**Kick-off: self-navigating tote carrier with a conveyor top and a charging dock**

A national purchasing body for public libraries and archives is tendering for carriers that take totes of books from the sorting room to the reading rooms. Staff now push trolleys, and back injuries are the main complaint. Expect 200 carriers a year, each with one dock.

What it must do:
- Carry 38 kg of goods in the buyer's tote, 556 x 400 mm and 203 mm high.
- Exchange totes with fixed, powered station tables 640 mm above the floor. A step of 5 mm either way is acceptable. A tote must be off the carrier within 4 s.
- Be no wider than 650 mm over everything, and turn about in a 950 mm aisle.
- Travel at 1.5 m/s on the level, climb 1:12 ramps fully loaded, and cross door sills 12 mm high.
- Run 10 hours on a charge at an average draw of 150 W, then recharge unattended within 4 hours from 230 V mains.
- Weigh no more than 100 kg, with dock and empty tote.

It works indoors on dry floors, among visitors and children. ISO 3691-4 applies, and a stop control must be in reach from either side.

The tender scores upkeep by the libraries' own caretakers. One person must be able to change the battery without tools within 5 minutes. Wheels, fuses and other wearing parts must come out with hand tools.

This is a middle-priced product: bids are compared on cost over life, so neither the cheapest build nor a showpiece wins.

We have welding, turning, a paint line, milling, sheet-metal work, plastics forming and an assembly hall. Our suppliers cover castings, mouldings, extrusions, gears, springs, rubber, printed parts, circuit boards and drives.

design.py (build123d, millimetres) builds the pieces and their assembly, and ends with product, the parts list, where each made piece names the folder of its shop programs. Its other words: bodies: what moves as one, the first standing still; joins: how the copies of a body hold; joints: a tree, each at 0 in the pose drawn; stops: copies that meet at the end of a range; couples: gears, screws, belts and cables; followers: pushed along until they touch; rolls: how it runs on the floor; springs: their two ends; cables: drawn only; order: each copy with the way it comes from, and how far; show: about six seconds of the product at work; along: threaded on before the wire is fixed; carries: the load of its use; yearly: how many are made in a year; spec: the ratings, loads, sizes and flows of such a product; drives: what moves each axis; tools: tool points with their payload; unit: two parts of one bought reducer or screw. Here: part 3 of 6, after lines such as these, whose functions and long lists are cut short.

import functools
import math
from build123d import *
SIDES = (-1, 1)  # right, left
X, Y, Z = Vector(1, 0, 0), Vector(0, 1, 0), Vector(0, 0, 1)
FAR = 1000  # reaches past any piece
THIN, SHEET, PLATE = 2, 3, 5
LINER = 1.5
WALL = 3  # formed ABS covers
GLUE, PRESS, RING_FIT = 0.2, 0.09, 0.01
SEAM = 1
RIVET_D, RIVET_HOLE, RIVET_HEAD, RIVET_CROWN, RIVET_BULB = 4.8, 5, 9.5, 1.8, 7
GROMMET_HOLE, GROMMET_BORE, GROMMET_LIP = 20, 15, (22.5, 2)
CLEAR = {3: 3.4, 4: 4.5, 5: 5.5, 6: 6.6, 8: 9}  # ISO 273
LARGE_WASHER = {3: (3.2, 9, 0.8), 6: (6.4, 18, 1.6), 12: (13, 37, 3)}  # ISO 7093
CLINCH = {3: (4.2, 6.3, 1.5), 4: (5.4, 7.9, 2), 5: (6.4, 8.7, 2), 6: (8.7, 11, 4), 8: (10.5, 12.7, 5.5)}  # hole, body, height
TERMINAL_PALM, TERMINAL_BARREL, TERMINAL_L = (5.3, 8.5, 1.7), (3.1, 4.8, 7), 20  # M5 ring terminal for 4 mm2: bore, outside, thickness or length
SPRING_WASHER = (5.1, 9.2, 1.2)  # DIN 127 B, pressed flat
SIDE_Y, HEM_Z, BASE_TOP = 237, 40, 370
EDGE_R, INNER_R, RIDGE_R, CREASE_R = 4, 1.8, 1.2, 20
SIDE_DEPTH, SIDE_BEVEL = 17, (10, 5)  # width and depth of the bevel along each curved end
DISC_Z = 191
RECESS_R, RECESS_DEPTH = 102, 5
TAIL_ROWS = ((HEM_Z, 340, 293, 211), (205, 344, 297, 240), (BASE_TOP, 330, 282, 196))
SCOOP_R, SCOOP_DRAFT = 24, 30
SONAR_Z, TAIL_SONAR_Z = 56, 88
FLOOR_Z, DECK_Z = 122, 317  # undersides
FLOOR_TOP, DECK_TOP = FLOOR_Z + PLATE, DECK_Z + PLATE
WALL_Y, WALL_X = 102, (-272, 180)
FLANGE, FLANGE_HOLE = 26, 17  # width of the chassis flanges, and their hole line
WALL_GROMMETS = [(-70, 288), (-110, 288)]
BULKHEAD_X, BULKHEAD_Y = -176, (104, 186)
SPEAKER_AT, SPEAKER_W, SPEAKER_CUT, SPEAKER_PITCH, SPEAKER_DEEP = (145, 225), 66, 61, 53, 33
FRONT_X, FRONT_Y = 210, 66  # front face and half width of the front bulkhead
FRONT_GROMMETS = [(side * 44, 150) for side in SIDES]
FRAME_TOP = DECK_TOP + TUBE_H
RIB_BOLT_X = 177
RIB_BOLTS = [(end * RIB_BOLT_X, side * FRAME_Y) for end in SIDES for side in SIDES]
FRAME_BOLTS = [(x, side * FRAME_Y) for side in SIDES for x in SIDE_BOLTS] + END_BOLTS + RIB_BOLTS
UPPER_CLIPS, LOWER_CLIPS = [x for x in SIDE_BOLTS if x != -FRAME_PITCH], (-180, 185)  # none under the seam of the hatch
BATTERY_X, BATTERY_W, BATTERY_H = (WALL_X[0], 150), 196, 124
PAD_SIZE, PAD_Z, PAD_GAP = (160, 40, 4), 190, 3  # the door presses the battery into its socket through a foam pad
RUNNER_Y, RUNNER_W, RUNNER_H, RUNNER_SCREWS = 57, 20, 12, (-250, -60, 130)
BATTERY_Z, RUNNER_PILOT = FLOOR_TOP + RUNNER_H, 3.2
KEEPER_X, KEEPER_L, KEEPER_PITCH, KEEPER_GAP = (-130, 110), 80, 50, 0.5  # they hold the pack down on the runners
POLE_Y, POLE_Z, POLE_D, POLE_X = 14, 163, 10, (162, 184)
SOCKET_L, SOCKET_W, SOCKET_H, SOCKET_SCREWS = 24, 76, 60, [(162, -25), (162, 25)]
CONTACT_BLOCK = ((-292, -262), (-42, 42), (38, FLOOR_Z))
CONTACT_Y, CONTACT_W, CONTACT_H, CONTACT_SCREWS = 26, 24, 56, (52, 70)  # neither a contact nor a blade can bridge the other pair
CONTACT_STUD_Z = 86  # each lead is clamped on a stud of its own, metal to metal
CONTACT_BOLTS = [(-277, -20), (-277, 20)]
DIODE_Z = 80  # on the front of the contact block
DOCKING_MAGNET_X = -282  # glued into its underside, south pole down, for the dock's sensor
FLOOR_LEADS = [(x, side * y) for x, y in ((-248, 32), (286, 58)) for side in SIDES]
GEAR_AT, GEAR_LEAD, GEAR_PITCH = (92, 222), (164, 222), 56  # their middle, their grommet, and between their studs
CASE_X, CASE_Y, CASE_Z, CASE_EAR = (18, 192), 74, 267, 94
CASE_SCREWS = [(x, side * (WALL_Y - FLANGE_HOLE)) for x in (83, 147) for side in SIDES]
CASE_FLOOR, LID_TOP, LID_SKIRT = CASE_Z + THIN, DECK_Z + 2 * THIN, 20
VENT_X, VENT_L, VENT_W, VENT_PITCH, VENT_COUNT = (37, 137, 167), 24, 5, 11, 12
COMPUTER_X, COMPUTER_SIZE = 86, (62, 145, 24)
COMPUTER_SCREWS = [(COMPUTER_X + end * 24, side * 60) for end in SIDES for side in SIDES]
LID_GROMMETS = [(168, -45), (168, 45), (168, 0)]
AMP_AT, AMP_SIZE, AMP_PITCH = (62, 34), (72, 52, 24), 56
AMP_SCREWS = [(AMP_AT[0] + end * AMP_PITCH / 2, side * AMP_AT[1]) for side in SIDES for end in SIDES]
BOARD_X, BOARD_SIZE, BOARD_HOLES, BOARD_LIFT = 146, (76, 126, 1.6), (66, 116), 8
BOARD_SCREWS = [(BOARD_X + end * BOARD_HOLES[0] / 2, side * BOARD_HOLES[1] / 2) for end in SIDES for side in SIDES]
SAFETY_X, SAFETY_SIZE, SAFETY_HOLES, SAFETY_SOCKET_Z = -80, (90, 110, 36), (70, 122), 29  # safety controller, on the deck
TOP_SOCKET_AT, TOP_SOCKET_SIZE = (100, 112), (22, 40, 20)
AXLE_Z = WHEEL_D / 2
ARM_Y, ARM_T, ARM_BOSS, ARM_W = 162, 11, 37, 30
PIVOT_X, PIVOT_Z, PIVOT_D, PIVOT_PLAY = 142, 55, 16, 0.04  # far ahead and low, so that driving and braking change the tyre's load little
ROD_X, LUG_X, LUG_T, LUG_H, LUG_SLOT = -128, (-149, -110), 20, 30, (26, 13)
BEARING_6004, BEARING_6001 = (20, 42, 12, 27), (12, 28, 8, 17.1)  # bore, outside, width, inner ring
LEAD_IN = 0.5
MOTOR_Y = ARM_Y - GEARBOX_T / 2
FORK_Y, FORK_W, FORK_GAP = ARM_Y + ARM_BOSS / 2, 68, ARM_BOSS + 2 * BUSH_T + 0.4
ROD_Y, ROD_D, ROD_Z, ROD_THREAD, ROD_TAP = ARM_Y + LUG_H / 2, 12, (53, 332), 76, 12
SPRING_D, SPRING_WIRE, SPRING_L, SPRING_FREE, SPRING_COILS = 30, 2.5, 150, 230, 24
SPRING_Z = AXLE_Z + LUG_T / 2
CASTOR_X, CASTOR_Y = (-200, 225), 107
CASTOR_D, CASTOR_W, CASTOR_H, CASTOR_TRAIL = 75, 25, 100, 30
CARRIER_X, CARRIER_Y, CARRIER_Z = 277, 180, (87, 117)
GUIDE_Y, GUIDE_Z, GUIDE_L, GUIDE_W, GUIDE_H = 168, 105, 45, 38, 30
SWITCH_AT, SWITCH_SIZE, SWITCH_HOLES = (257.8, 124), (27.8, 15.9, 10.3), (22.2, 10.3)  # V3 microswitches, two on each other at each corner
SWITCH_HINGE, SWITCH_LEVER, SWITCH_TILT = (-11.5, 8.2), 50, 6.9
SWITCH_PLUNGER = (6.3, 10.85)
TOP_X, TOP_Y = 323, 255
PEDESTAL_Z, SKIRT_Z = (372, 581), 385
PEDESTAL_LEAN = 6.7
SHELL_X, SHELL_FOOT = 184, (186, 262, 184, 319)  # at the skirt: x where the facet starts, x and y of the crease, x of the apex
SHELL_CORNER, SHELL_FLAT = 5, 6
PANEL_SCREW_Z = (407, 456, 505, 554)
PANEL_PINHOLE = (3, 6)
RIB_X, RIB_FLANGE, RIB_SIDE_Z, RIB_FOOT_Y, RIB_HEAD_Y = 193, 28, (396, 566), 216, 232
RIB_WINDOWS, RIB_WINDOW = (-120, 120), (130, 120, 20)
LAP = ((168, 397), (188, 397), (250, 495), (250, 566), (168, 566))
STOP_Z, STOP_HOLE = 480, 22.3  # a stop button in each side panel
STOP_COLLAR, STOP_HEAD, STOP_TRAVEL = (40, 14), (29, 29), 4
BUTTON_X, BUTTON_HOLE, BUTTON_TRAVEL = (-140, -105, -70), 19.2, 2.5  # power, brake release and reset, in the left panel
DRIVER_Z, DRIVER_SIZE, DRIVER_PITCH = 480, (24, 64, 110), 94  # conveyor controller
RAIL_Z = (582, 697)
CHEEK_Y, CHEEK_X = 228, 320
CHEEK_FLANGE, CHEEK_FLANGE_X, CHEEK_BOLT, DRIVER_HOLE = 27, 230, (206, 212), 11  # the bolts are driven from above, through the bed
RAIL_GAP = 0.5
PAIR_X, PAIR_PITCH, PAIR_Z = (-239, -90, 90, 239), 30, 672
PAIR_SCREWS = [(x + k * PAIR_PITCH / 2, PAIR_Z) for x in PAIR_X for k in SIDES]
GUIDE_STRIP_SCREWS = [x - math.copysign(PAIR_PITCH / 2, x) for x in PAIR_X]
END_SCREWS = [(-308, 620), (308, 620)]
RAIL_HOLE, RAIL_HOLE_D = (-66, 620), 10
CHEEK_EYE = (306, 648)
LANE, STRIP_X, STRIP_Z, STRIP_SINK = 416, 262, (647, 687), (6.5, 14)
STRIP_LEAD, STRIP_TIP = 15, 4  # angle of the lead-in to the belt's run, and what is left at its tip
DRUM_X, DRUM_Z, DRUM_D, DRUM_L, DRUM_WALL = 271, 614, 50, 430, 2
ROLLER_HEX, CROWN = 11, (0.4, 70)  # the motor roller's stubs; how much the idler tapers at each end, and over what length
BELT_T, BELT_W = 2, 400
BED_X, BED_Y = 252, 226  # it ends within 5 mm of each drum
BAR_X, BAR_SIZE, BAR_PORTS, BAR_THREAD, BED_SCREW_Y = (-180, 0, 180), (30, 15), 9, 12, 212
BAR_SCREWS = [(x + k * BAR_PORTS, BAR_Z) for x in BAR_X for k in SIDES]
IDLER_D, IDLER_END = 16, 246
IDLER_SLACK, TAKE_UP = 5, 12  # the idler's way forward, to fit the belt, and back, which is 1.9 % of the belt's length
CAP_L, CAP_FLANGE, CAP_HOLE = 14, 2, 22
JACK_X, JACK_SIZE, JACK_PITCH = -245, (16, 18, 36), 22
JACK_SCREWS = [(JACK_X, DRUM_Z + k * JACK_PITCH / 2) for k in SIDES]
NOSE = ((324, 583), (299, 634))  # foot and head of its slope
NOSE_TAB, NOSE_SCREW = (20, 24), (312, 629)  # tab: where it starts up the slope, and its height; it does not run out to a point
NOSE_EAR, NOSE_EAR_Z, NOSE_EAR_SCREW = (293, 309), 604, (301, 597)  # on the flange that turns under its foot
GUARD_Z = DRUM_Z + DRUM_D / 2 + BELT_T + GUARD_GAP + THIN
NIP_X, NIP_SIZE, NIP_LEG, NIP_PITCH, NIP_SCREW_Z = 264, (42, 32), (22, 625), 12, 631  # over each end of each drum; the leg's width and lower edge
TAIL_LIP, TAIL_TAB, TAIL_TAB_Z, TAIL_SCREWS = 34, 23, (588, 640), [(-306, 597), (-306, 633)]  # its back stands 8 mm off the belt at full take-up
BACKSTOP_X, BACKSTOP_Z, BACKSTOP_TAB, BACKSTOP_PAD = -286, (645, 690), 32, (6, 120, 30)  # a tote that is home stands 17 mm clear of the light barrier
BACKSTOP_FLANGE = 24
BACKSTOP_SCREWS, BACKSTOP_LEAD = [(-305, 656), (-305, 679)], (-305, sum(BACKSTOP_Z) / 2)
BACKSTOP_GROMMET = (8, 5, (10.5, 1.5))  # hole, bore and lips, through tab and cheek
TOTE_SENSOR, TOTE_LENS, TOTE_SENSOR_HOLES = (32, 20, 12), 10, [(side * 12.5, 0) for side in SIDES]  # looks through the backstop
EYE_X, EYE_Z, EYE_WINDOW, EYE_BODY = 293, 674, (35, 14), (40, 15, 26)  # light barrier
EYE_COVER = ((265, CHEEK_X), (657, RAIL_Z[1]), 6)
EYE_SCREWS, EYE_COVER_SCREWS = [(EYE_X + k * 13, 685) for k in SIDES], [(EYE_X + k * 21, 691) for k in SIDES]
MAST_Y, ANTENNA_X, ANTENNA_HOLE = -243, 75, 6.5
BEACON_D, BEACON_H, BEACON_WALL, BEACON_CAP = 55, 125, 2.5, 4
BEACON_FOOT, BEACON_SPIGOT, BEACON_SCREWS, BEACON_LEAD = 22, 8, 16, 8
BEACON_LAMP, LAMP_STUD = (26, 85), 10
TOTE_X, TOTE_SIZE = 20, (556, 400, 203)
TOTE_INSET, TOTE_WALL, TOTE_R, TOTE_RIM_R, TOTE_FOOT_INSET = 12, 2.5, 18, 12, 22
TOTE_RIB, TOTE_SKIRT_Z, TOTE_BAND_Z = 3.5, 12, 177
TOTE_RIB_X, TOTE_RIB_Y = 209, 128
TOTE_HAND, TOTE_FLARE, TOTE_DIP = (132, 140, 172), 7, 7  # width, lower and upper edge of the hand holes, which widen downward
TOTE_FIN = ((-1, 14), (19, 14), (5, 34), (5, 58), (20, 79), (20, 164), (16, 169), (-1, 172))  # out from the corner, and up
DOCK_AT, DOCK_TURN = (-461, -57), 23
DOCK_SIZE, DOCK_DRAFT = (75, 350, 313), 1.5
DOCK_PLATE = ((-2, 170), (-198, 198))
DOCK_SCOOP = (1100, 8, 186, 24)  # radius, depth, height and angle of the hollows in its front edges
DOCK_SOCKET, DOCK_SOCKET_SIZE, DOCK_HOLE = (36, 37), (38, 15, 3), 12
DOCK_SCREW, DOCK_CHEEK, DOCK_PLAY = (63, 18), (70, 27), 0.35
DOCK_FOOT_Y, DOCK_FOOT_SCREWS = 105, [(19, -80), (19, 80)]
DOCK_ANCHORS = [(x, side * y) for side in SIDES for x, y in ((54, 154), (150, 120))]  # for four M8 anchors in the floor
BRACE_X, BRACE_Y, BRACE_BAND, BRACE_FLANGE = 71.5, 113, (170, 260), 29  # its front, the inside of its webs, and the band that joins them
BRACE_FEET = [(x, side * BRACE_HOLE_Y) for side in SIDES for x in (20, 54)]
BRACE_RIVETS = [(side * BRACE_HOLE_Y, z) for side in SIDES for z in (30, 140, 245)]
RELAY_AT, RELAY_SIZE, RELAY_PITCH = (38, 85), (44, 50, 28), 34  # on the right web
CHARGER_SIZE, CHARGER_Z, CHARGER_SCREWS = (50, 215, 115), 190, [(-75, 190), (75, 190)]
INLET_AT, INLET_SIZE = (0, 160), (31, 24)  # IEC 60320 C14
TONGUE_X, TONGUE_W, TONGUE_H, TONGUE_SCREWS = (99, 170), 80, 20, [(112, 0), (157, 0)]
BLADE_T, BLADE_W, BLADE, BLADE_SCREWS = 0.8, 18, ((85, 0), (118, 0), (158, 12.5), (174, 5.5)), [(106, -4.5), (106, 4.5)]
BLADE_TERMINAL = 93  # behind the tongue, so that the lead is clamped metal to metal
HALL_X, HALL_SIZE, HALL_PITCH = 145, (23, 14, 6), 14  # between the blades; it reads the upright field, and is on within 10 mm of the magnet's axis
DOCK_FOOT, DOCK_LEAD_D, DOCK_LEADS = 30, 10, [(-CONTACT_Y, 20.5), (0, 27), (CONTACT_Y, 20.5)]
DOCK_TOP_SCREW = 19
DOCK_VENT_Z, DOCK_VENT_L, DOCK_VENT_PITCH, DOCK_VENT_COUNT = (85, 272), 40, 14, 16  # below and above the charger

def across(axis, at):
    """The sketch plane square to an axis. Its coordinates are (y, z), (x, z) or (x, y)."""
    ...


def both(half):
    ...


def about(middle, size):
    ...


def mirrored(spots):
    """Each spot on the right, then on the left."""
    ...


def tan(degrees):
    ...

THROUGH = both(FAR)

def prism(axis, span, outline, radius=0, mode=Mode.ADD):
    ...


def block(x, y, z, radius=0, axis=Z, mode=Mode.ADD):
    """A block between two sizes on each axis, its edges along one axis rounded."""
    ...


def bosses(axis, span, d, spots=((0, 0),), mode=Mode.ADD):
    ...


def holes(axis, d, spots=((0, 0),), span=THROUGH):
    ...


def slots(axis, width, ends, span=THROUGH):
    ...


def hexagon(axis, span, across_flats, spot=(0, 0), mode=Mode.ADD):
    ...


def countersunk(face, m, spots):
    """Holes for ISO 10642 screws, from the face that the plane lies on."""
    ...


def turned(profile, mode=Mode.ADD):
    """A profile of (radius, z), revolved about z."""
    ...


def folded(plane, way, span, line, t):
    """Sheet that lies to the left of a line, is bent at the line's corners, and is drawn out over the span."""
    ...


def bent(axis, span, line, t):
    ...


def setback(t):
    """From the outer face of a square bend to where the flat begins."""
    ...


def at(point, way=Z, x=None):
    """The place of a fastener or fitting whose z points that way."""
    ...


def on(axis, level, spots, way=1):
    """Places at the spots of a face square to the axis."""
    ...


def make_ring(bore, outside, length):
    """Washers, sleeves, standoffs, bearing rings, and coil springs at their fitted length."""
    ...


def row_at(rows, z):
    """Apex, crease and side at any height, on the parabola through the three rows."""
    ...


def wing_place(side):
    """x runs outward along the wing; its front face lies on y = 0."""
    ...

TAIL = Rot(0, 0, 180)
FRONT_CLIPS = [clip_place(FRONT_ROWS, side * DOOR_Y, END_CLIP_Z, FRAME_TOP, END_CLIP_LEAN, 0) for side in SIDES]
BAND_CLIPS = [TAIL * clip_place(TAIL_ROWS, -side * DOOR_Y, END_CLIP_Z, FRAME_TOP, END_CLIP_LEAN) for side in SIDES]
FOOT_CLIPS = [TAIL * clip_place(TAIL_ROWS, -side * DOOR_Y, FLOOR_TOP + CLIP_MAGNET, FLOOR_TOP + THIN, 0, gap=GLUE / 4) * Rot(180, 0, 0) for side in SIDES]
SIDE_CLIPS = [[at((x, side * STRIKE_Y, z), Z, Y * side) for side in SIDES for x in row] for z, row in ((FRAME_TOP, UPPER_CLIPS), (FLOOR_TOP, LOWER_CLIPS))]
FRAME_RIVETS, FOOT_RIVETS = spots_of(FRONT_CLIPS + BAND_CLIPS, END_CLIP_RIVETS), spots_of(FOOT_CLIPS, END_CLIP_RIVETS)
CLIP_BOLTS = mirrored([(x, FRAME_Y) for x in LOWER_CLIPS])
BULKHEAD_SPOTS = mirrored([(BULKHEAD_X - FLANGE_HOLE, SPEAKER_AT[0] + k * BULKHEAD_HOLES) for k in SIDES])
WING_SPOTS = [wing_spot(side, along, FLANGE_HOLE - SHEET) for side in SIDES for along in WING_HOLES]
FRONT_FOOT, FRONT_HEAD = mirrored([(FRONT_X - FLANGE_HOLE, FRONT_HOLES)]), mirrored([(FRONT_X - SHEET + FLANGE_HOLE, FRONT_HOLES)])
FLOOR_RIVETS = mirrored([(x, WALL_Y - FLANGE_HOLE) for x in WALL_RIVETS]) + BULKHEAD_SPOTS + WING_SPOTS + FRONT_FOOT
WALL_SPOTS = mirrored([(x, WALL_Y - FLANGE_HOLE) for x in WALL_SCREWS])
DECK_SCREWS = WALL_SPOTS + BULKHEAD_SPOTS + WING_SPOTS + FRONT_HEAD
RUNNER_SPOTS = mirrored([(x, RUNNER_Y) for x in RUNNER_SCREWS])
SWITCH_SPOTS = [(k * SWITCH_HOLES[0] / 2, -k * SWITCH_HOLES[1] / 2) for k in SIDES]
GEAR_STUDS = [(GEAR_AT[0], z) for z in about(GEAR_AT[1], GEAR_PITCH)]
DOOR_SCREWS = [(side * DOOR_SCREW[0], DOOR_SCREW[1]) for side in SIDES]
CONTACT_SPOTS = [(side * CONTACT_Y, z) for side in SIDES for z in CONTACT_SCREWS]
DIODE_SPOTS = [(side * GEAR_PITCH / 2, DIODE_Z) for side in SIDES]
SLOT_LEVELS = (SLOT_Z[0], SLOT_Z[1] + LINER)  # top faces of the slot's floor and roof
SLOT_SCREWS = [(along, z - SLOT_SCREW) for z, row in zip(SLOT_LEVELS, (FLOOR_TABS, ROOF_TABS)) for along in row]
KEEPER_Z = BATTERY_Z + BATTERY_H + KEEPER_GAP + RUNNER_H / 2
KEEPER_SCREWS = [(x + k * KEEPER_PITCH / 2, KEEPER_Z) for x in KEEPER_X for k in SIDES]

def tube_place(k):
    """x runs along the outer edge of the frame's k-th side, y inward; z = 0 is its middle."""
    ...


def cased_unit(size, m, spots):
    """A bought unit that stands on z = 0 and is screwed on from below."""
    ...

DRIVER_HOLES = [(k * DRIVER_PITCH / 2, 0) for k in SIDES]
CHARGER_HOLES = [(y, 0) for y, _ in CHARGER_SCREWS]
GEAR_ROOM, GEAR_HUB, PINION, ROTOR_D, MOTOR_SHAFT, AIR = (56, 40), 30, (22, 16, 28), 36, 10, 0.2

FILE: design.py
def make_switch_body(tab=(8, 0.5, 4.8), terminals=(-9, 4.5, -1.5)):
    length, height, t = SWITCH_SIZE
    with BuildPart() as body:
        block(both(length / 2), both(height / 2), (0, t), 1)
        bosses(Z, (0, t), 3, [SWITCH_HINGE])
        block(about(SWITCH_HINGE[0], 4), (height / 2 - LEAD_IN, FAR), about(t / 2, tab[2]), mode=Mode.SUBTRACT)
        holes(Z, 1.6, [SWITCH_HINGE], (1, t - 1))
        holes(Z, 3.1, SWITCH_SPOTS)
        holes(Y, 4, [(SWITCH_PLUNGER[0], t / 2)], (THIN, FAR))
        block(about(terminals[0], tab[1]), (-height / 2 - tab[0], -height / 2), about(t / 2, tab[2]))
        for y in terminals[1:]:
            block((length / 2, length / 2 + tab[0]), about(y, tab[1]), about(t / 2, tab[2]))
    return body.part


def make_switch_lever(strip=(0.5, 4.4), lift=0.4):
    t = SWITCH_SIZE[2]
    with BuildPart() as lever:
        bosses(Z, (1.1, t - 1.1), 1.4, [SWITCH_HINGE])
        with Locations(Location((*SWITCH_HINGE, t / 2), (0, 0, SWITCH_TILT))), Locations((0, lift)):
            Box(SWITCH_LEVER, *strip, align=(Align.MIN, Align.MIN, Align.CENTER))
        bosses(Y, (SWITCH_PLUNGER[1] - 4, SWITCH_PLUNGER[1]), 3, [(SWITCH_PLUNGER[0], t / 2)])
    return lever.part


# Pedestal

def flank_y(z):
    return TOP_Y - (PEDESTAL_Z[1] - z) * tan(PEDESTAL_LEAN)


def up_flank(z):
    """A height, measured along the leaning side from its top edge."""
    return (z - PEDESTAL_Z[1]) / math.cos(math.radians(PEDESTAL_LEAN))


def flank(side, depth=0):
    """The pedestal's leaning side, or a plane inside it: z points outward, y up the side."""
    return Plane((0, side * TOP_Y, PEDESTAL_Z[1]), X * -side, (0, side, -tan(PEDESTAL_LEAN))).offset(-depth)


def shell_outline(z, inset):
    """At the skirt it follows the base; at the top it is the rectangle of the conveyor."""
    start, crease_x, crease_y, apex = SHELL_FOOT
    wide = flank_y(SKIRT_Z)
    chamfer_y = SHELL_CORNER * (wide - crease_y) / (crease_x - start)
    with BuildSketch(Plane.XY.offset(z)) as outline:
        if z > SKIRT_Z:
            half = [(TOP_X, TOP_Y - chamfer_y), (TOP_X - SHELL_CORNER, TOP_Y), (0, TOP_Y)]
            Polygon(*half, *[(x, -y) for x, y in half[::-1]], align=None)
            fillet(outline.vertices().group_by(Axis.X)[-1], SHELL_CORNER)
        else:
            with BuildLine():
                Line((apex, -SHELL_FLAT), (apex, SHELL_FLAT))
                for side in SIDES:
                    TangentArc((apex, side * SHELL_FLAT), (crease_x, side * crease_y), tangent=Y * side)
                Polyline((crease_x, crease_y), (start, wide), (0, wide), (0, -wide), (start, -wide), (crease_x, -crease_y))
            make_face()
        inset += max(SKIRT_Z - z, 0) * tan(PEDESTAL_LEAN)
        if inset:
            offset(amount=-inset, kind=Kind.INTERSECTION)
    return outline.sketch


def shell_body(inset, low=PEDESTAL_Z[0]):
    with BuildPart() as body:
        loft([shell_outline(z, inset) for z in (low, SKIRT_Z, PEDESTAL_Z[1])], ruled=True)
    return body.part


def make_pedestal_shell():
    with BuildPart() as shell:
        add(shell_body(0))
        add(shell_body(WALL + GLUE / 2), mode=Mode.SUBTRACT)
        split(bisect_by=across(X, SHELL_X))
    return shell.part


PANEL_SCREWS = [(end * RIB_BOLT_X, up_flank(z)) for end in SIDES for z in PANEL_SCREW_Z]
LAP_DEPTH, RIB_DEPTH = WALL + GLUE, 2 * WALL + GLUE


def side_panel(buttons=()):
    d, margin = PANEL_PINHOLE
    with BuildPart() as panel:
        block(both(SHELL_X - SEAM), (up_flank(PEDESTAL_Z[0]), 0), (0, SHEET), THIN)
        holes(Z, CLEAR[4], PANEL_SCREWS)
        holes(Z, d, [(0, -margin), (0, up_flank(PEDESTAL_Z[0]) + margin)])
        holes(Z, STOP_HOLE, [(0, up_flank(STOP_Z))])
        if buttons:
            holes(Z, BUTTON_HOLE, [(x, up_flank(STOP_Z)) for x in buttons])
    return panel.part


def make_right_panel():
    return side_panel()


def make_left_panel():
    return side_panel(BUTTON_X)


def make_lap_plate():
    with BuildPart() as plate:
        prism(Z, both(WALL / 2), [(x, up_flank(z)) for x, z in LAP], SHEET)
        holes(Z, CLEAR[4], [spot for spot in PANEL_SCREWS if spot[0] > 0])
    return plate.part


CHEEK_BOLTS = [(end * CHEEK_BOLT[0], side * CHEEK_BOLT[1]) for side in SIDES for end in SIDES]


def make_pedestal_rib():
    """Foot and head are turned opposite ways, so that a driver reaches the bolts of both from above."""
    back, edge = setback(SHEET), RIB_X - RIB_FLANGE
    half = [(flank_y(z) - (RIB_DEPTH + back) / math.cos(math.radians(PEDESTAL_LEAN)), z) for z in (FRAME_TOP + back, RAIL_Z[0] - back)]
    wide, high, radius = RIB_WINDOW
    with BuildPart() as rib:
        prism(X, (RIB_X - SHEET, RIB_X), half + [(-y, z) for y, z in half[::-1]])
        bent(Y, both(RIB_FOOT_Y), [(edge, FRAME_TOP), (RIB_X, FRAME_TOP), (RIB_X, FRAME_TOP + RIB_FLANGE)], SHEET)
        bent(Y, both(RIB_HEAD_Y), [(RIB_X, RAIL_Z[0] - RIB_FLANGE), (RIB_X, RAIL_Z[0] - SHEET), (RIB_X + RIB_FLANGE - SHEET, RAIL_Z[0] - SHEET)], SHEET)
        for side in SIDES:
            face = flank(side, RIB_DEPTH)
            folded(Plane(face.origin, X, face.y_dir * -side), face.y_dir, [up_flank(z) for z in RIB_SIDE_Z], [(edge, 0), (RIB_X, 0), (RIB_X, RIB_FLANGE)], SHEET)
            with Locations(face), Locations(*[(-side * RIB_BOLT_X, up_flank(z)) for z in PANEL_SCREW_Z]):
                Hole(CLINCH[4][0] / 2, 2 * SHEET)
        for y in RIB_WINDOWS:
            block(THROUGH, about(y, wide), about(DRIVER_Z, high), radius, X, Mode.SUBTRACT)
        holes(X, CLEAR[4], [(0, DRIVER_Z + x) for x, _ in DRIVER_HOLES])
        holes(Z, CLEAR[6], [spot for spot in RIB_BOLTS if spot[0] > 0], (0, SKIRT_Z))
        holes(Z, CLINCH[5][0], [spot for spot in CHEEK_BOLTS if spot[0] > 0], (RAIL_Z[0] - SHEET, FAR))
    return rib.part


def make_conveyor_driver():
    return cased_unit(DRIVER_SIZE[::-1], 4, DRIVER_HOLES)


STOP_BARREL, STOP_STEM, STOP_NUT = (22, 14), 14, (27, 5)


def make_stop_body(contacts=(15, 30)):
    (d, h), (barrel, length) = STOP_COLLAR, STOP_BARREL
    with BuildPart() as body:
        turned([(0, -length), (barrel / 2, -length), (barrel / 2, 0), (d / 2, 0), (d / 2, h / 4), (STOP_HEAD[0] / 2 - THIN, h), (0, h)])
        block(both(contacts[0] / 2), both(contacts[0] / 2), (-length - contacts[1], -length))
        holes(Z, STOP_STEM + AIR, span=(-STOP_TRAVEL, h))
        holes(Z, STOP_HEAD[0] + 2 * AIR, span=(h - STOP_TRAVEL, FAR))
    return body.part


def make_stop_head():
    d, top = STOP_HEAD
    with BuildPart() as head:
        bosses(Z, (STOP_COLLAR[1], top), d)
        fillet(head.edges().group_by(Axis.Z)[-1], THIN)
        bosses(Z, (0, top), STOP_STEM)
    return head.part


BUTTON_BARREL, BUTTON_BEZEL, BUTTON_CAP, BUTTON_DEPTH, BUTTON_NUT = (19, 16), (22, 2), (14.5, 0.3), 30, (22, 3)


def make_button_body(tab=(0.5, 2.8, 7), tab_pitch=4.75):
    (barrel, length), (bezel, height) = BUTTON_BARREL, BUTTON_BEZEL
    with BuildPart() as body:
        turned([(0, -BUTTON_DEPTH), (barrel / 2 - 1, -BUTTON_DEPTH), (barrel / 2 - 1, -length), (barrel / 2, -length), (barrel / 2, 0),
                (bezel / 2, 0), (bezel / 2, height / 2), ((bezel - height) / 2, height), (0, height)])
        holes(Z, BUTTON_CAP[0] + AIR, span=(height - 2 * BUTTON_TRAVEL, FAR))
        with Locations((0, 0, -BUTTON_DEPTH - tab[2] / 2)), GridLocations(tab_pitch, 0, 3, 1):
            Box(*tab)
    return body.part


def make_button_cap():
    with BuildPart() as cap:
        bosses(Z, (BUTTON_BEZEL[1] - BUTTON_TRAVEL, BUTTON_BEZEL[1] + BUTTON_CAP[1]), BUTTON_CAP[0])
    return cap.part


# Conveyor: the cheek's inner face and the rail cover's outer face lie on y = 0
NIP_SCREWS = [(x, NIP_SCREW_Z) for end in SIDES for x in about(end * NIP_X, NIP_PITCH)]
GUARD_SCREWS = [NOSE_EAR_SCREW, *TAIL_SCREWS]  # driven from inside the hollow rails


def make_right_cheek():
    low, high = RAIL_Z
    with BuildPart() as cheek:
        block(both(CHEEK_X), (-SHEET, 0), RAIL_Z, THIN, Y)
        block(both(CHEEK_FLANGE_X + EDGE_R), THROUGH, (0, low + setback(SHEET)), mode=Mode.SUBTRACT)
        bent(X, both(CHEEK_FLANGE_X), [(-SHEET, high), (-SHEET, low), (CHEEK_FLANGE, low)], SHEET)
        holes(Z, CLEAR[5], [(x, CHEEK_Y + y) for x, y in CHEEK_BOLTS if y < 0])
        holes(Y, CLINCH[3][0], PAIR_SCREWS)
        holes(Y, CLINCH[6][0], END_SCREWS)
        holes(Y, CLINCH[5][0], BACKSTOP_SCREWS)
        holes(Y, BACKSTOP_GROMMET[0], [BACKSTOP_LEAD])
        holes(Y, CLEAR[5], BAR_SCREWS + JACK_SCREWS)
        holes(Y, CLEAR[8], [CHEEK_EYE])
        hexagon(Y, THROUGH, ROLLER_HEX + 2 * GLUE, (DRUM_X, DRUM_Z), Mode.SUBTRACT)
        holes(Y, CLEAR[3], EYE_SCREWS)
        holes(Y, 3, [NOSE_SCREW] + NIP_SCREWS + EYE_COVER_SCREWS)
        holes(Y, CLEAR[4], GUARD_SCREWS)
        slots(Y, BEARING_6001[0] + GLUE, [[(way - DRUM_X, DRUM_Z) for way in (-TAKE_UP, IDLER_SLACK)]])
        block(about(EYE_X, EYE_WINDOW[0] + SEAM), THROUGH, about(EYE_Z - SEAM, EYE_WINDOW[1] + SEAM), SEAM, Y, Mode.SUBTRACT)
    return cheek.part


def make_left_cheek():
    with BuildPart() as cheek:
        add(mirror(make_right_cheek(), Plane.XZ, mode=Mode.PRIVATE))
    return cheek.part

def rail_cover(masts):
    (low, high), back = RAIL_Z, setback(THIN)
    deep, mast = TOP_Y - CHEEK_Y - SHEET - RAIL_GAP, TOP_Y + MAST_Y
    with BuildPart() as cover:
        bent(X, both(TOP_X - back), [(deep, high), (0, high), (0, low)], THIN)
        bent(Z, (low, high - back), [(-TOP_X, deep), (-TOP_X, 0), (TOP_X, 0), (TOP_X, deep)], THIN)
        for end in SIDES:
            block(about(end * (TOP_X - THIN / 2), THIN), (back, deep), (low, high - THIN - RAIL_GAP))
        block(both(TOP_X), (back, deep), (high - THIN, high))
        holes(Y, CLEAR[3], PAIR_SCREWS)
        holes(Y, CLEAR[6], END_SCREWS)
        if masts:
            holes(Y, RAIL_HOLE_D, [RAIL_HOLE])
            holes(Z, ANTENNA_HOLE, [(x, mast) for x in both(ANTENNA_X)])
            holes(Z, CLEAR[4], [(x, mast) for x in both(BEACON_SCREWS)])
            holes(Z, BEACON_LEAD, [(0, mast)])
    return cover.part


def make_right_rail_cover():
    return rail_cover(True)


def make_left_rail_cover():
    return rail_cover(False)


def make_cross_bar():
    wide, high = BAR_SIZE
    with BuildPart() as bar:
        block(both(wide / 2), both(CHEEK_Y), both(high / 2))
        for side in SIDES:
            holes(Y, 5, [(x, 0) for x in both(BAR_PORTS)], about(side * CHEEK_Y, 2 * BAR_THREAD))
        holes(Z, 4, mirrored([(0, BED_SCREW_Y)]))
    return bar.part


BED_SCREWS = mirrored([(x, BED_SCREW_Y) for x in BAR_X])


def make_bed():
    with BuildPart() as bed:
        block(both(BED_X), both(BED_Y), (0, THIN), PLATE)
        holes(Z, CLEAR[4], BED_SCREWS)
        holes(Z, DRIVER_HOLE, CHEEK_BOLTS)
    return bed.part


def make_belt():
    with BuildPart() as belt:
        with BuildSketch(Plane.XZ):
            SlotCenterToCenter(2 * DRUM_X, DRUM_D + 2 * BELT_T)
            SlotCenterToCenter(2 * DRUM_X, DRUM_D, mode=Mode.SUBTRACT)
        extrude(amount=BELT_W / 2, both=True)
    return belt.part


ROLLER_MOTOR, ROLLER_THREAD, ROLLER_END = (42, 280), 16, CHEEK_Y + SHEET - LEAD_IN


def make_roller_stator():
    with BuildPart() as stator:
        bosses(Z, both(CHEEK_Y), IDLER_D)
        hexagon(Z, both(ROLLER_END), ROLLER_HEX)
        bosses(Z, both(ROLLER_MOTOR[1] / 2), ROLLER_MOTOR[0])
        for side in SIDES:
            bosses(Z, about(side * (DRUM_L / 2 - CAP_L - SEAM - AIR), 2 * SEAM), CAP_HOLE)
            holes(Z, 6, span=about(side * ROLLER_END, 2 * ROLLER_THREAD))
    return stator.part


def make_roller_tube():
    with BuildPart() as tube:
        bosses(Z, both(DRUM_L / 2), DRUM_D)
        holes(Z, DRUM_D - 2 * DRUM_WALL, span=both(DRUM_L / 2 - CAP_L))
        holes(Z, IDLER_D + AIR / 2)
    return tube.part


CAP_SEAT = DRUM_D - 2 * DRUM_WALL + LEAD_IN
CAP_FROM, CAP_D = DRUM_L / 2 - CAP_L, DRUM_D - CROWN[0]


def make_idler_tube():
    """Its crown keeps the belt in the middle."""
    end = DRUM_L / 2 - CAP_FLANGE
    half = [(DRUM_D / 2, end - CROWN[1]), (CAP_D / 2, end), (0, end)]
    with BuildPart() as tube:
        turned([*[(radius, -z) for radius, z in half[::-1]], *half])
        holes(Z, DRUM_D - 2 * DRUM_WALL)
        for side in SIDES:
            holes(Z, CAP_SEAT, span=about(side * end, 2 * CAP_L))
    return tube.part


def make_idler_cap():
    r, seat, c = (CAP_SEAT + PRESS) / 2, (BEARING_6001[1] - RING_FIT) / 2, LEAD_IN
    with BuildPart() as cap:
        turned([(seat + c, 0), (r - c, 0), (r, c), (r, CAP_L - CAP_FLANGE), (CAP_D / 2, CAP_L - CAP_FLANGE), (CAP_D / 2, CAP_L), (CAP_HOLE / 2, CAP_L),
                (CAP_HOLE / 2, BEARING_6001[2]), (seat, BEARING_6001[2]), (seat, c)])
    return cap.part


def make_idler_shaft():
    r = (BEARING_6001[0] + RING_FIT) / 2
    half = [(IDLER_D / 2, CAP_FROM), (r, CAP_FROM), (r, IDLER_END - LEAD_IN), (r - LEAD_IN, IDLER_END), (0, IDLER_END)]
    with BuildPart() as shaft:
        turned([*[(radius, -z) for radius, z in half[::-1]], *half])
    return shaft.part


def make_idler_sleeve():
    return make_ring(IDLER_D - 2 * LINER, IDLER_D, CHEEK_Y - CAP_FROM - BEARING_6001[2] - GLUE)


def make_jack_block():
    x, y, z = JACK_SIZE
    with BuildPart() as jack:
        block(both(x / 2), both(y / 2), both(z / 2))
        holes(X, 5)
        holes(Y, 5, [(0, k * JACK_PITCH / 2) for k in SIDES])
    return jack.part


def make_nose_plate():
    """Two screws on each side, 34 mm apart, set its angle: one in the tab, and one in the ear of the flange that stiffens its foot."""
    foot, head = (Vector(x, 0, z) for x, z in NOSE)
    slope = (head - foot).normalized()
    section, half = Plane(foot, -Y, slope), CHEEK_Y - setback(THIN)
    with BuildPart() as nose:
        folded(section, slope, (NOSE_TAB[0], (head - foot).length), [(-CHEEK_Y, NOSE_TAB[1]), (-CHEEK_Y, -THIN), (CHEEK_Y, -THIN), (CHEEK_Y, NOSE_TAB[1])], THIN)
        block((0, CHEEK_X + SEAM), THROUGH, (0, head.Z + SEAM), mode=Mode.INTERSECT)
        bent(Y, both(half), [(NOSE_EAR[0], foot.Z), *NOSE], THIN)
        bent(X, NOSE_EAR, [(-CHEEK_Y, NOSE_EAR_Z), (-CHEEK_Y, foot.Z), (CHEEK_Y, foot.Z), (CHEEK_Y, NOSE_EAR_Z)], THIN)
        holes(Y, CLEAR[3], [NOSE_SCREW])
        holes(Y, CLINCH[4][0], [NOSE_EAR_SCREW])
    return nose.part


def make_tail_plate():
    """It closes the conveyor's tail under the backstop, and leaves the belt room for its take-up."""
    back, tab = -CHEEK_X, TAIL_TAB - CHEEK_X
    with BuildPart() as tail:
        bent(Y, both(CHEEK_Y - setback(THIN)), [(back + TAIL_LIP, GUARD_Z), (back, GUARD_Z), (back, NOSE[0][1])], THIN)
        bent(Z, TAIL_TAB_Z, [(tab, CHEEK_Y), (back, CHEEK_Y), (back, -CHEEK_Y), (tab, -CHEEK_Y)], THIN)
        holes(Y, CLINCH[4][0], TAIL_SCREWS)
    return tail.part


def make_nip_guard():
    """It roofs the belt's edge, the drum's bare end and the gap to the bed. Its back lies on y = 0."""
    (long, wide), (leg, low) = NIP_SIZE, NIP_LEG
    with BuildPart() as guard:
        bent(X, both(leg / 2), [(wide, GUARD_Z), (0, GUARD_Z), (0, low)], THIN)
        block(both(long / 2), (setback(THIN), wide), (GUARD_Z - THIN, GUARD_Z), THIN)
        holes(Y, CLEAR[3], [(x, NIP_SCREW_Z) for x in both(NIP_PITCH / 2)])
    return guard.part


def make_backstop():
    top = BACKSTOP_Z[1] + setback(SHEET)
    with BuildPart() as stop:
        bent(Z, BACKSTOP_Z, [(-BACKSTOP_TAB, -CHEEK_Y), (0, -CHEEK_Y), (0, CHEEK_Y), (-BACKSTOP_TAB, CHEEK_Y)], SHEET)
        bent(Y, both(CHEEK_Y - setback(SHEET) - SHEET), [(0, BACKSTOP_Z[0]), (0, top), (-BACKSTOP_FLANGE, top)], SHEET)
        holes(Y, CLEAR[5], [(x - BACKSTOP_X, z) for x, z in BACKSTOP_SCREWS])
        holes(Y, BACKSTOP_GROMMET[0], [(BACKSTOP_LEAD[0] - BACKSTOP_X, BACKSTOP_LEAD[1])])
        holes(X, TOTE_LENS + SEAM, [(0, BACKSTOP_LEAD[1])])
        holes(X, CLEAR[3], [(y, BACKSTOP_LEAD[1]) for y, _ in TOTE_SENSOR_HOLES])
    return stop.part


def make_tote_sensor():
    with BuildPart() as sensor:
        add(cased_unit(TOTE_SENSOR, 3, TOTE_SENSOR_HOLES))
        bosses(Z, (LEAD_IN - SHEET, 0), TOTE_LENS)
    return sensor.part


def make_backstop_pad():
    t, long, high = BACKSTOP_PAD
    with BuildPart() as pad:
        block(both(long / 2), both(high / 2), (0, t), PLATE)
    return pad.part


STRIP_T = CHEEK_Y - LANE / 2
STRIP_RAMP = (STRIP_X - (STRIP_T - STRIP_TIP) / tan(STRIP_LEAD), STRIP_T), (STRIP_X, STRIP_TIP)


def make_guide_strip():
    """Its back lies on y = 0. Both ends taper to lead the tote in, so that it serves both sides."""
    spots, half = [(x, PAIR_Z) for x in GUIDE_STRIP_SCREWS], [*STRIP_RAMP, (STRIP_X, 0)]
    with BuildPart() as strip:
        prism(Z, STRIP_Z, half + [(-x, y) for x, y in half[::-1]])
        holes(Y, CLEAR[3], spots)
        holes(Y, STRIP_SINK[0], spots, (STRIP_T - STRIP_SINK[1], FAR))
    return strip.part


def make_sensor_cover():
    x, z, t = EYE_COVER
    with BuildPart() as cover:
        block(x, z, both(t / 2), SEAM)
        block(about(EYE_X, EYE_WINDOW[0] + SEAM), about(EYE_Z - SEAM, EYE_WINDOW[1] + SEAM), THROUGH, SEAM, mode=Mode.SUBTRACT)
        holes(Z, CLEAR[3], EYE_SCREWS + EYE_COVER_SCREWS)
    return cover.part


EYE_HOLES = [(x - EYE_X, z) for x, z in EYE_SCREWS]


def make_light_barrier():
    """It lies behind the cheek, on y = 0, and looks through it along y."""
    wide, deep, high = EYE_BODY
    with BuildPart() as sensor:
        block(both(wide / 2), (-deep, 0), about(EYE_Z + SHEET, high), THIN, Y)
        block(both(EYE_WINDOW[0] / 2), (0, SHEET + EYE_COVER[2] - LEAD_IN), about(EYE_Z - SEAM, EYE_WINDOW[1]), SEAM, Y)
        holes(Y, 3, EYE_HOLES, (-2 * PLATE, 0))
    return sensor.part


SMA, SMA_PITCH, SMA_NUT = (6.35, 10), 0.7, (8, 2)  # 1/4-36 stud and its length


def make_antenna(profile):
    with BuildPart() as antenna:
        turned([(0, -SMA[1]), (SMA[0] / 2, -SMA[1]), (SMA[0] / 2, 0), *profile, (0, profile[-1][1])])
    return antenna.part


BEACON_BORE = BEACON_D - 2 * BEACON_WALL
BEACON_TUBE_L = BEACON_H - BEACON_CAP - THIN


def plug_profile(flange, length):
    r = (BEACON_BORE - GLUE) / 2
    return [(BEACON_D / 2, 0), (BEACON_D / 2, flange), (r, flange), (r, length - LEAD_IN), (r - LEAD_IN, length)]


def make_beacon_foot():
    with BuildPart() as foot:
        turned([(0, 0), *plug_profile(THIN, BEACON_FOOT), (0, BEACON_FOOT)])
        holes(Z, LAMP_STUD)
        holes(Z, 4, [(x, 0) for x in both(BEACON_SCREWS)], (0, 2 * PLATE))
    return foot.part


def make_beacon_tube():
    """Foot and cap are glued in, so the beacon is changed as a whole."""
    return make_ring(BEACON_BORE, BEACON_D, BEACON_TUBE_L)


def make_beacon_cap():
    with BuildPart() as cap:
        turned([(0, 0), *plug_profile(BEACON_CAP, BEACON_CAP + BEACON_SPIGOT), (0, BEACON_CAP + BEACON_SPIGOT)])
    return cap.part


def make_beacon_lamp():
    d, h = BEACON_LAMP
    with BuildPart() as lamp:
        bosses(Z, (0, h), d)
        bosses(Z, (THIN - BEACON_FOOT, 0), LAMP_STUD)
    return lamp.part


def make_tote():
    length, width, height = TOTE_SIZE
    hand, low, high = TOTE_HAND

    def tub(inset, z, radius, mode=Mode.ADD):
        block(both(length / 2 - inset), both(width / 2 - inset), z, radius, mode=mode)

    with BuildPart() as tote:
        tub(TOTE_INSET, (TOTE_SKIRT_Z, height), TOTE_R)
        tub(TOTE_FOOT_INSET, (0, TOTE_SKIRT_Z), TOTE_RIM_R)
        for z in (TOTE_SKIRT_Z, TOTE_BAND_Z, height - TOTE_RIB):
            tub(0, (z, z + TOTE_RIB), TOTE_RIM_R)
        for k in SIDES:
            block(about(k * TOTE_RIB_X, TOTE_RIB), both(width / 2), (TOTE_SKIRT_Z, height))
            block(both(length / 2), about(k * TOTE_RIB_Y, TOTE_RIB), (TOTE_SKIRT_Z, height))
            block(about(k * length / 2, 2 * TOTE_INSET), both(hand / 2), (TOTE_BAND_Z, TOTE_BAND_Z + TOTE_RIB), mode=Mode.SUBTRACT)
        block(THROUGH, both(hand / 2), (low, TOTE_BAND_Z), TOTE_DIP, X, Mode.SUBTRACT)
        with BuildSketch(Plane.YZ):  # the band dips over each hand hole, as a grip
            with BuildLine():
                for z in (TOTE_BAND_Z, TOTE_BAND_Z + TOTE_RIB):
                    Spline((-hand / 2, z), (0, z + high - TOTE_BAND_Z), (hand / 2, z), tangents=(X, X))
                for y in both(hand / 2):
                    Line((y, TOTE_BAND_Z), (y, TOTE_BAND_Z + TOTE_RIB))
            make_face()
        extrude(amount=length / 2, both=True)
        block(both(length / 2 - TOTE_INSET), both(hand / 2), (high + TOTE_RIB / 2, height))
        for a in SIDES:
            for b in SIDES:
                corner = Vector(a * (length / 2 - TOTE_INSET - TOTE_R), b * (width / 2 - TOTE_INSET - TOTE_R))
                with BuildSketch(Plane(corner, (a, b, 0), (b, -a, 0))):
                    Polygon(*[(TOTE_R + out, z) for out, z in TOTE_FIN], align=None)
                extrude(amount=TOTE_RIB / 2, both=True)
        tub(TOTE_INSET + TOTE_WALL, (TOTE_SKIRT_Z + TOTE_WALL, FAR), TOTE_R - TOTE_WALL, Mode.SUBTRACT)
        tub(TOTE_FOOT_INSET + TOTE_WALL, (TOTE_WALL, FAR), TOTE_RIM_R - TOTE_WALL, Mode.SUBTRACT)
        prism(X, THROUGH, [(-hand / 2 - TOTE_FLARE, low), (hand / 2 + TOTE_FLARE, low), (hand / 2 - SEAM, high - SEAM), (SEAM - hand / 2, high - SEAM)], TOTE_RIB, Mode.SUBTRACT)
    return tote.part


# Dock: x points toward the robot from the middle of its back

def dock_side(side, depth=0):
    return Plane((0, side * DOCK_SIZE[1] / 2, 0), (-side, tan(DOCK_DRAFT), 0), (tan(DOCK_DRAFT), side, 0)).offset(-depth)


def dock_spot(side, spot, depth=0):
    return dock_side(side, depth).location * Pos(-side * spot[0], spot[1])


def hood_screws(depth=0):
    """One low in each side, and one in the top."""
    top = Plane((0, 0, DOCK_SIZE[2]), (1, 0, -tan(DOCK_DRAFT)), (tan(DOCK_DRAFT), 0, 1)).offset(-depth)
    return [*[dock_spot(side, DOCK_SCREW, depth) for side in SIDES], top.location * Pos(DOCK_TOP_SCREW, 0)]


def dock_body(inset, back=0):
    deep, wide, high = DOCK_SIZE
    radius, depth, z, angle = DOCK_SCOOP
    with BuildPart() as body:
        for x in (back - inset, deep - inset):
            with BuildSketch(across(X, x)):
                with Locations((0, (high - SIDE_DEPTH) / 2)):
                    shrink = 2 * (inset + x * tan(DOCK_DRAFT))
                    RectangleRounded(wide - shrink, high + SIDE_DEPTH - shrink, INNER_R if inset else EDGE_R)
        loft(ruled=True)
        for side in SIDES:
            out = Vector(tan(angle), side).normalized()
            with Locations(at(Vector(deep, side * (wide / 2 - deep * tan(DOCK_DRAFT)), z) + out * (radius - depth), out.cross(Z), Z)):
                Cylinder(radius + inset, 2 * deep, mode=Mode.SUBTRACT)
    return body.part


def make_dock_hood():
    with BuildPart() as hood:
        add(dock_body(0))
        add(dock_body(WALL), mode=Mode.SUBTRACT)
        split(bisect_by=across(Z, SHEET + DOCK_PLAY))
        with Locations(*hood_screws()):
            Hole(CLEAR[4] / 2, 2 * WALL)
        with Locations(dock_spot(-1, DOCK_SOCKET)):
            Hole((DOCK_HOLE + GLUE) / 2, 2 * WALL)
        holes(X, DOCK_LEAD_D, DOCK_LEADS)
    return hood.part


def make_dock_frame():
    """It is earthed through the charger's case, which is screwed to it; the slots let the charger's heat out."""
    back, half = setback(THIN), DOCK_SIZE[1] / 2 - WALL - DOCK_PLAY
    reach, high = DOCK_CHEEK
    cheek = half - reach * tan(DOCK_DRAFT)
    top, turn = DOCK_SIZE[2] - WALL - DOCK_PLAY, back * tan(45 + DOCK_DRAFT / 2)
    vents = [(y, z) for y in [(k - (DOCK_VENT_COUNT - 1) / 2) * DOCK_VENT_PITCH for k in range(DOCK_VENT_COUNT)] for z in DOCK_VENT_Z]
    with BuildPart() as frame:
        block((0, THIN), both(half - turn), (SHEET + back, top - turn))
        bent(Y, both(half - FLANGE_HOLE), [(DOCK_FOOT, top - DOCK_FOOT * tan(DOCK_DRAFT)), (0, top), (0, top - DOCK_FOOT)], THIN)
        bent(Y, both(DOCK_FOOT_Y), [(0, DOCK_FOOT), (0, SHEET), (DOCK_FOOT, SHEET)], THIN)
        bent(Z, (SHEET + back, high), [(reach, cheek), (0, half), (0, -half), (reach, -cheek)], THIN)
        holes(Z, CLINCH[4][0], DOCK_FOOT_SCREWS, (0, DOCK_FOOT))
        holes(X, CLEAR[4], CHARGER_SCREWS)
        holes(X, RIVET_HOLE, BRACE_RIVETS)
        block(THROUGH, about(INLET_AT[0], INLET_SIZE[0] + SEAM), about(INLET_AT[1], INLET_SIZE[1] + SEAM), THIN, X, Mode.SUBTRACT)
        slots(X, VENT_W, [[(y, level) for level in about(z, DOCK_VENT_L - VENT_W)] for y, z in vents])
        with Locations(*hood_screws(WALL)):
            Hole(CLINCH[4][0] / 2, 2 * WALL)
    return frame.part


RELAY_HOLES = [(0, z) for z in both(RELAY_PITCH / 2)]
RELAY_SCREWS = [(RELAY_AT[0], RELAY_AT[1] + z) for _, z in RELAY_HOLES]


def make_dock_brace():
    """Two webs tie the frame to the plate, beside the anchors; the band between them backs the hood where the vehicle meets the end stop."""
    back, outer, edge, top = setback(SHEET), BRACE_Y + SHEET, BRACE_Y + BRACE_FLANGE, BRACE_BAND[1]
    web = (THIN + back, BRACE_X - back)
    with BuildPart() as brace:
        bent(Z, BRACE_BAND, [(web[0], -outer), (BRACE_X, -outer), (BRACE_X, outer), (web[0], outer)], SHEET)
        for side in SIDES:
            block(web, about(side * (BRACE_Y + SHEET / 2), SHEET), (SHEET + back, top))
            bent(Z, (2 * back, top), [(THIN, side * edge), (THIN, side * BRACE_Y), (web[1], side * BRACE_Y)][::side], SHEET)
            bent(X, web, [(side * BRACE_Y, top), (side * BRACE_Y, SHEET), (side * edge, SHEET)][::side], SHEET)
        holes(X, RIVET_HOLE, BRACE_RIVETS)
        holes(Z, CLINCH[4][0], BRACE_FEET)
        holes(Y, CLEAR[4], RELAY_SCREWS, (-FAR, 0))
        holes(Y, GROMMET_HOLE, [DOCK_SOCKET], (-FAR, 0))
    return brace.part


def make_dock_relay():
    return cased_unit(RELAY_SIZE, 4, RELAY_HOLES)


def make_dock_plate():
    with BuildPart() as plate:
        block(*DOCK_PLATE, (0, SHEET), THIN)
        holes(Z, CLEAR[8], DOCK_ANCHORS)
        countersunk(Plane(origin=(0, 0, 0), x_dir=X, z_dir=-Z), 4, DOCK_FOOT_SCREWS + BRACE_FEET + TONGUE_SCREWS)
    return plate.part


BLADE_SPOTS = mirrored([(x, CONTACT_Y + y) for x, y in BLADE_SCREWS])
HALL_SPOTS = [(x, 0) for x in about(HALL_X, HALL_PITCH)]


def make_dock_tongue():
    with BuildPart() as tongue:
        prism(Y, both(TONGUE_W / 2), [(TONGUE_X[0], 0), (TONGUE_X[1], 0), (TONGUE_X[1] - TONGUE_H * tan(SCOOP_DRAFT), TONGUE_H), (TONGUE_X[0], TONGUE_H)])
        holes(Z, 4, TONGUE_SCREWS, (0, 2 * PLATE))
        holes(Z, 3, BLADE_SPOTS + HALL_SPOTS, (TONGUE_H - 2 * PLATE, FAR))
    return tongue.part


def make_dock_blade():
    with BuildPart() as blade:
        bent(Y, both(BLADE_W / 2), BLADE, BLADE_T)
        holes(Z, CLEAR[3], BLADE_SCREWS)
        holes(Z, CLEAR[5], [(BLADE_TERMINAL, 0)])
    return blade.part


def make_dock_sensor():
    long, wide, high = HALL_SIZE
    with BuildPart() as sensor:
        block(about(HALL_X, long), both(wide / 2), (0, high), SEAM)
        holes(Z, CLEAR[3], HALL_SPOTS)
    return sensor.part


def make_charger():
    deep, wide, high = CHARGER_SIZE
    x, y = INLET_AT[0], INLET_AT[1] - CHARGER_Z
    with BuildPart() as charger:
        add(cased_unit((wide, high, deep), 4, CHARGER_HOLES))
        block(about(x, INLET_SIZE[0]), about(y, INLET_SIZE[1]), (-THIN, 0), THIN)
        block(about(x, INLET_SIZE[0] - 2 * SHEET), about(y, INLET_SIZE[1] - 2 * SHEET), (-THIN, SIDE_DEPTH), THIN, mode=Mode.SUBTRACT)
    return charger.part


def make_dock_socket():
    long, high, t = DOCK_SOCKET_SIZE
    with BuildPart() as housing:
        with BuildSketch():
            SlotOverall(long, high)
            with Locations((0, high / 2)):
                Rectangle(high / 2, high)
        extrude(amount=t)
        bosses(Z, (-high, 0), DOCK_HOLE)
        holes(Z, PLATE, [(x, 0) for x in both(long / 4)], (SEAM, t))
        holes(Z, THIN, [(x, 0) for x in both(THIN)], (SEAM, t))
    return housing.part


# Where the copies lie; pairs are listed right, then left

HERE = Location()
AXLES = [at((0, side * ARM_Y, AXLE_Z), Y * side, X) for side in SIDES]
UPRIGHTS = [Pos(0, side * MOTOR_Y, AXLE_Z) * Rot(0, 0, 90 + 90 * side) for side in SIDES]
PIVOTS = [at((PIVOT_X, side * FORK_Y, PIVOT_Z), Y * side) for side in SIDES]
RODS = [Pos(ROD_X, side * ROD_Y) for side in SIDES]
CASTORS = [Pos(x, side * CASTOR_Y, CASTOR_H) for x in CASTOR_X for side in SIDES]
GUIDES = [at((CARRIER_X, side * GUIDE_Y, GUIDE_Z), -X) for side in SIDES]
COVERS = [at((0, side * SIDE_Y, 0), Y * side, X * -side) for side in SIDES]
DISCS = [cover * Pos(0, DISC_Z, -RECESS_DEPTH) for cover in COVERS]
GEAR = [at((GEAR_AT[0], side * WALL_Y, GEAR_AT[1]), Y * side, X) for side in SIDES]
CHARGING_DIODE = at((CONTACT_BLOCK[0][1], 0, DIODE_Z), X, Z)
SPEAKERS = [at((BULKHEAD_X - SHEET, side * SPEAKER_AT[0], SPEAKER_AT[1]), -X, Y) for side in SIDES]
FLIP = Pos(0, 0, DECK_TOP + FRAME_TOP) * Rot(180, 0, 0)  # turns a frame tube over, to the right side
STOPS = [flank(side, GLUE).location * Pos(0, up_flank(STOP_Z)) for side in SIDES]
BUTTONS = [flank(1, GLUE).location * Pos(x, up_flank(STOP_Z)) for x in BUTTON_X]
ROLLER, IDLER = (at((x, 0, DRUM_Z), Y, X) for x in (DRUM_X, -DRUM_X))
IDLER_ENDS = [IDLER * at((0, 0, side * CAP_FROM), Z * side) for side in SIDES]
JACK_Y = CHEEK_Y + SHEET + JACK_SIZE[1] / 2
BEACON = Pos(0, MAST_Y, RAIL_Z[1])
DOCK = Pos(*DOCK_AT) * Rot(0, 0, DOCK_TURN)
CONTACT_TERMINALS = [at((CONTACT_BLOCK[0][0] - THIN, side * CONTACT_Y, CONTACT_STUD_Z), -X, Y * side) for side in SIDES]
BLADE_TERMINALS = [DOCK * at((BLADE_TERMINAL, side * CONTACT_Y, SHEET + TONGUE_H), -Z, -X) for side in SIDES]
SEAT_Z, UNDER_DECK = SPRING_Z + SPRING_L, DECK_Z - SHEET
JACK_SCREW_L = 45
BARE_BOLTS = [spot for spot in FRAME_BOLTS if spot not in RIB_BOLTS and spot[0] not in UPPER_CLIPS]


def within(frames, places):
    return [frame * place for frame in frames for place in places]


def up(frames, *heights):
    return within(frames, [Pos(0, 0, z) for z in heights])


def sideways(y, spots, way=1):
    """Places on both sides, that point outward."""
    return [place for side in SIDES for place in on(Y, side * y, spots, side * way)]


def bolt_seat(spot):
    """The frame bolts also hold the upper side clips and the pedestal's ribs; the others lie on washers."""
    return FRAME_TOP + (LARGE_WASHER[6][2] if spot in BARE_BOLTS else SHEET if spot in RIB_BOLTS else THIN)


TAIL_APEX, TAIL_CREASE, _ = row_at(TAIL_ROWS, TAIL_SONAR_Z)

PLACES = {
    # Chassis
    "Floor plate": [Pos(0, 0, FLOOR_Z)],
    "Right wall": [Pos(0, -WALL_Y)],
    "Left wall": [Pos(0, WALL_Y)],
    "Rear bulkhead": [Pos(BULKHEAD_X, side * SPEAKER_AT[0]) for side in SIDES],
    "Front bulkhead": [Pos(FRONT_X, 0)],
    "Right wing": [wing_place(-1)],
    "Left wing": [wing_place(1)],
    "Slot floor": [Pos(0, 0, SLOT_LEVELS[0])],
    "Slot roof": [Pos(0, 0, SLOT_LEVELS[1])],
    "Deck": [Pos(0, 0, DECK_Z)],
    "Floor rivet": on(Z, FLOOR_Z, FLOOR_RIVETS, -1),
    "Slot screw": [wing_place(side) * at((along, -side * LINER, z), Y * -side) for side in SIDES for along, z in SLOT_SCREWS],
    "Slot nut": [wing_place(side) * at((along, side * SHEET, z), Y * side) for side in SIDES for along, z in SLOT_SCREWS],
    "Deck screw": on(Z, DECK_TOP, DECK_SCREWS),
    "Wall nut": on(Z, UNDER_DECK, sorted(WALL_SPOTS + CASE_SCREWS, key=lambda spot: spot[1]), -1),
    "Rear bulkhead nut": on(Z, UNDER_DECK, BULKHEAD_SPOTS, -1),
    "Wing clinch nut": on(Z, UNDER_DECK, WING_SPOTS, -1),
    "Front bulkhead nut": on(Z, UNDER_DECK, FRONT_HEAD, -1),
    "Wall grommet": sideways(WALL_Y, WALL_GROMMETS + [GEAR_LEAD]),
    "Bulkhead grommet": on(X, FRONT_X, FRONT_GROMMETS),
    "Floor grommet": on(Z, FLOOR_TOP, FLOOR_LEADS),
    "End tube": [tube_place(0), tube_place(4)],
    "Front tube": [FLIP * tube_place(1), tube_place(1)],
    "Side tube": [FLIP * tube_place(2), tube_place(2)],
    "Rear tube": [FLIP * tube_place(3), tube_place(3)],
    "Frame sleeve": on(Z, DECK_TOP, FRAME_BOLTS),
    "Frame washer": on(Z, FRAME_TOP, BARE_BOLTS),
    "Frame bolt": [Pos(*spot, bolt_seat(spot)) for spot in FRAME_BOLTS],
    "Frame nut": on(Z, DECK_Z, FRAME_BOLTS, -1),
    "Upper clip": SIDE_CLIPS[0],
    "Lower clip": SIDE_CLIPS[1],
    "End clip": FRONT_CLIPS + BAND_CLIPS,
    "Foot clip": FOOT_CLIPS,
    "Clip screw": on(Z, FLOOR_TOP + THIN, CLIP_BOLTS),
    "Clip nut": on(Z, FLOOR_Z, CLIP_BOLTS, -1),
    "Frame rivet": on(Z, FRAME_TOP + THIN, FRAME_RIVETS),
    "Foot rivet": on(Z, FLOOR_Z, FOOT_RIVETS, -1),
    # Supply
    "Runner": [Pos(0, side * RUNNER_Y, FLOOR_TOP) for side in SIDES],
    "Runner screw": on(Z, FLOOR_Z, RUNNER_SPOTS, -1),
    "Battery keeper": [Pos(x, side * (WALL_Y - SHEET), KEEPER_Z) * Rot(0, 0, 90 + 90 * side) for side in SIDES for x in KEEPER_X],
    "Keeper screw": sideways(WALL_Y, KEEPER_SCREWS),
    "Battery": [Pos(0, 0, BATTERY_Z)],
    "Battery socket": [Pos(BATTERY_X[1], 0, FLOOR_TOP)],
    "Socket pole": on(X, POLE_X[0], [(side * POLE_Y, POLE_Z) for side in SIDES]),
    "Socket screw": on(Z, FLOOR_Z, SOCKET_SCREWS, -1),
    "Battery door": [at((WALL_X[0] - THIN, 0, 0), X, Y)],
    "Battery pad": [at((WALL_X[0], 0, PAD_Z), X, Y)],
    "Door screw": on(X, WALL_X[0] - THIN, DOOR_SCREWS, -1),

    "Door nut": on(X, WALL_X[0] + SHEET, DOOR_SCREWS),
    "Contact block": [HERE],
    "Block screw": on(Z, FLOOR_TOP, CONTACT_BOLTS),
    "Charging contact": [Pos(CONTACT_BLOCK[0][0], side * CONTACT_Y, CONTACT_BLOCK[2][0]) * TAIL for side in SIDES],
    "Contact screw": on(X, CONTACT_BLOCK[0][0] - THIN, CONTACT_SPOTS, -1),
    "Contact stud": up(CONTACT_TERMINALS, -THIN),
    "Contact terminal": CONTACT_TERMINALS,
    "Contact washer": up(CONTACT_TERMINALS, TERMINAL_PALM[2]),
    "Contact nut": up(CONTACT_TERMINALS, TERMINAL_PALM[2] + SPRING_WASHER[2]),
    "Docking magnet": [Pos(DOCKING_MAGNET_X, 0, CONTACT_BLOCK[2][0])],
    "Charging diode": [CHARGING_DIODE],
    "Diode screw": on(X, CONTACT_BLOCK[0][1] + SHEET, DIODE_SPOTS),
    "Contactor": GEAR[:1],
    "Main fuse": GEAR[1:],
    "Switchgear stud": sideways(WALL_Y - SHEET, GEAR_STUDS),
    "Switchgear nut": sideways(WALL_Y + SHEET, GEAR_STUDS),
    # Controller and sensors
    "Controller case": [HERE],
    "Controller lid": [HERE],
    "Case screw": on(Z, LID_TOP, CASE_SCREWS),
    "Lid grommet": on(Z, LID_TOP, LID_GROMMETS),
    "Amplifier": [Pos(AMP_AT[0], side * AMP_AT[1], CASE_FLOOR) for side in SIDES],
    "Amplifier screw": on(Z, CASE_Z, AMP_SCREWS, -1),
    "Power board": [Pos(BOARD_X, 0, CASE_Z + BOARD_LIFT)],
    "Board standoff": on(Z, CASE_Z, BOARD_SCREWS),
    "Board screw": on(Z, CASE_Z + BOARD_LIFT + BOARD_SIZE[2], BOARD_SCREWS),
    "Computer": [Pos(COMPUTER_X, 0, LID_TOP)],
    "Computer screw": on(Z, LID_TOP - THIN, COMPUTER_SCREWS, -1),
    "Safety controller": [Pos(SAFETY_X, 0, DECK_TOP)],
    "Top socket": [Pos(*TOP_SOCKET_AT, DECK_TOP) * Rot(0, 0, 90)],
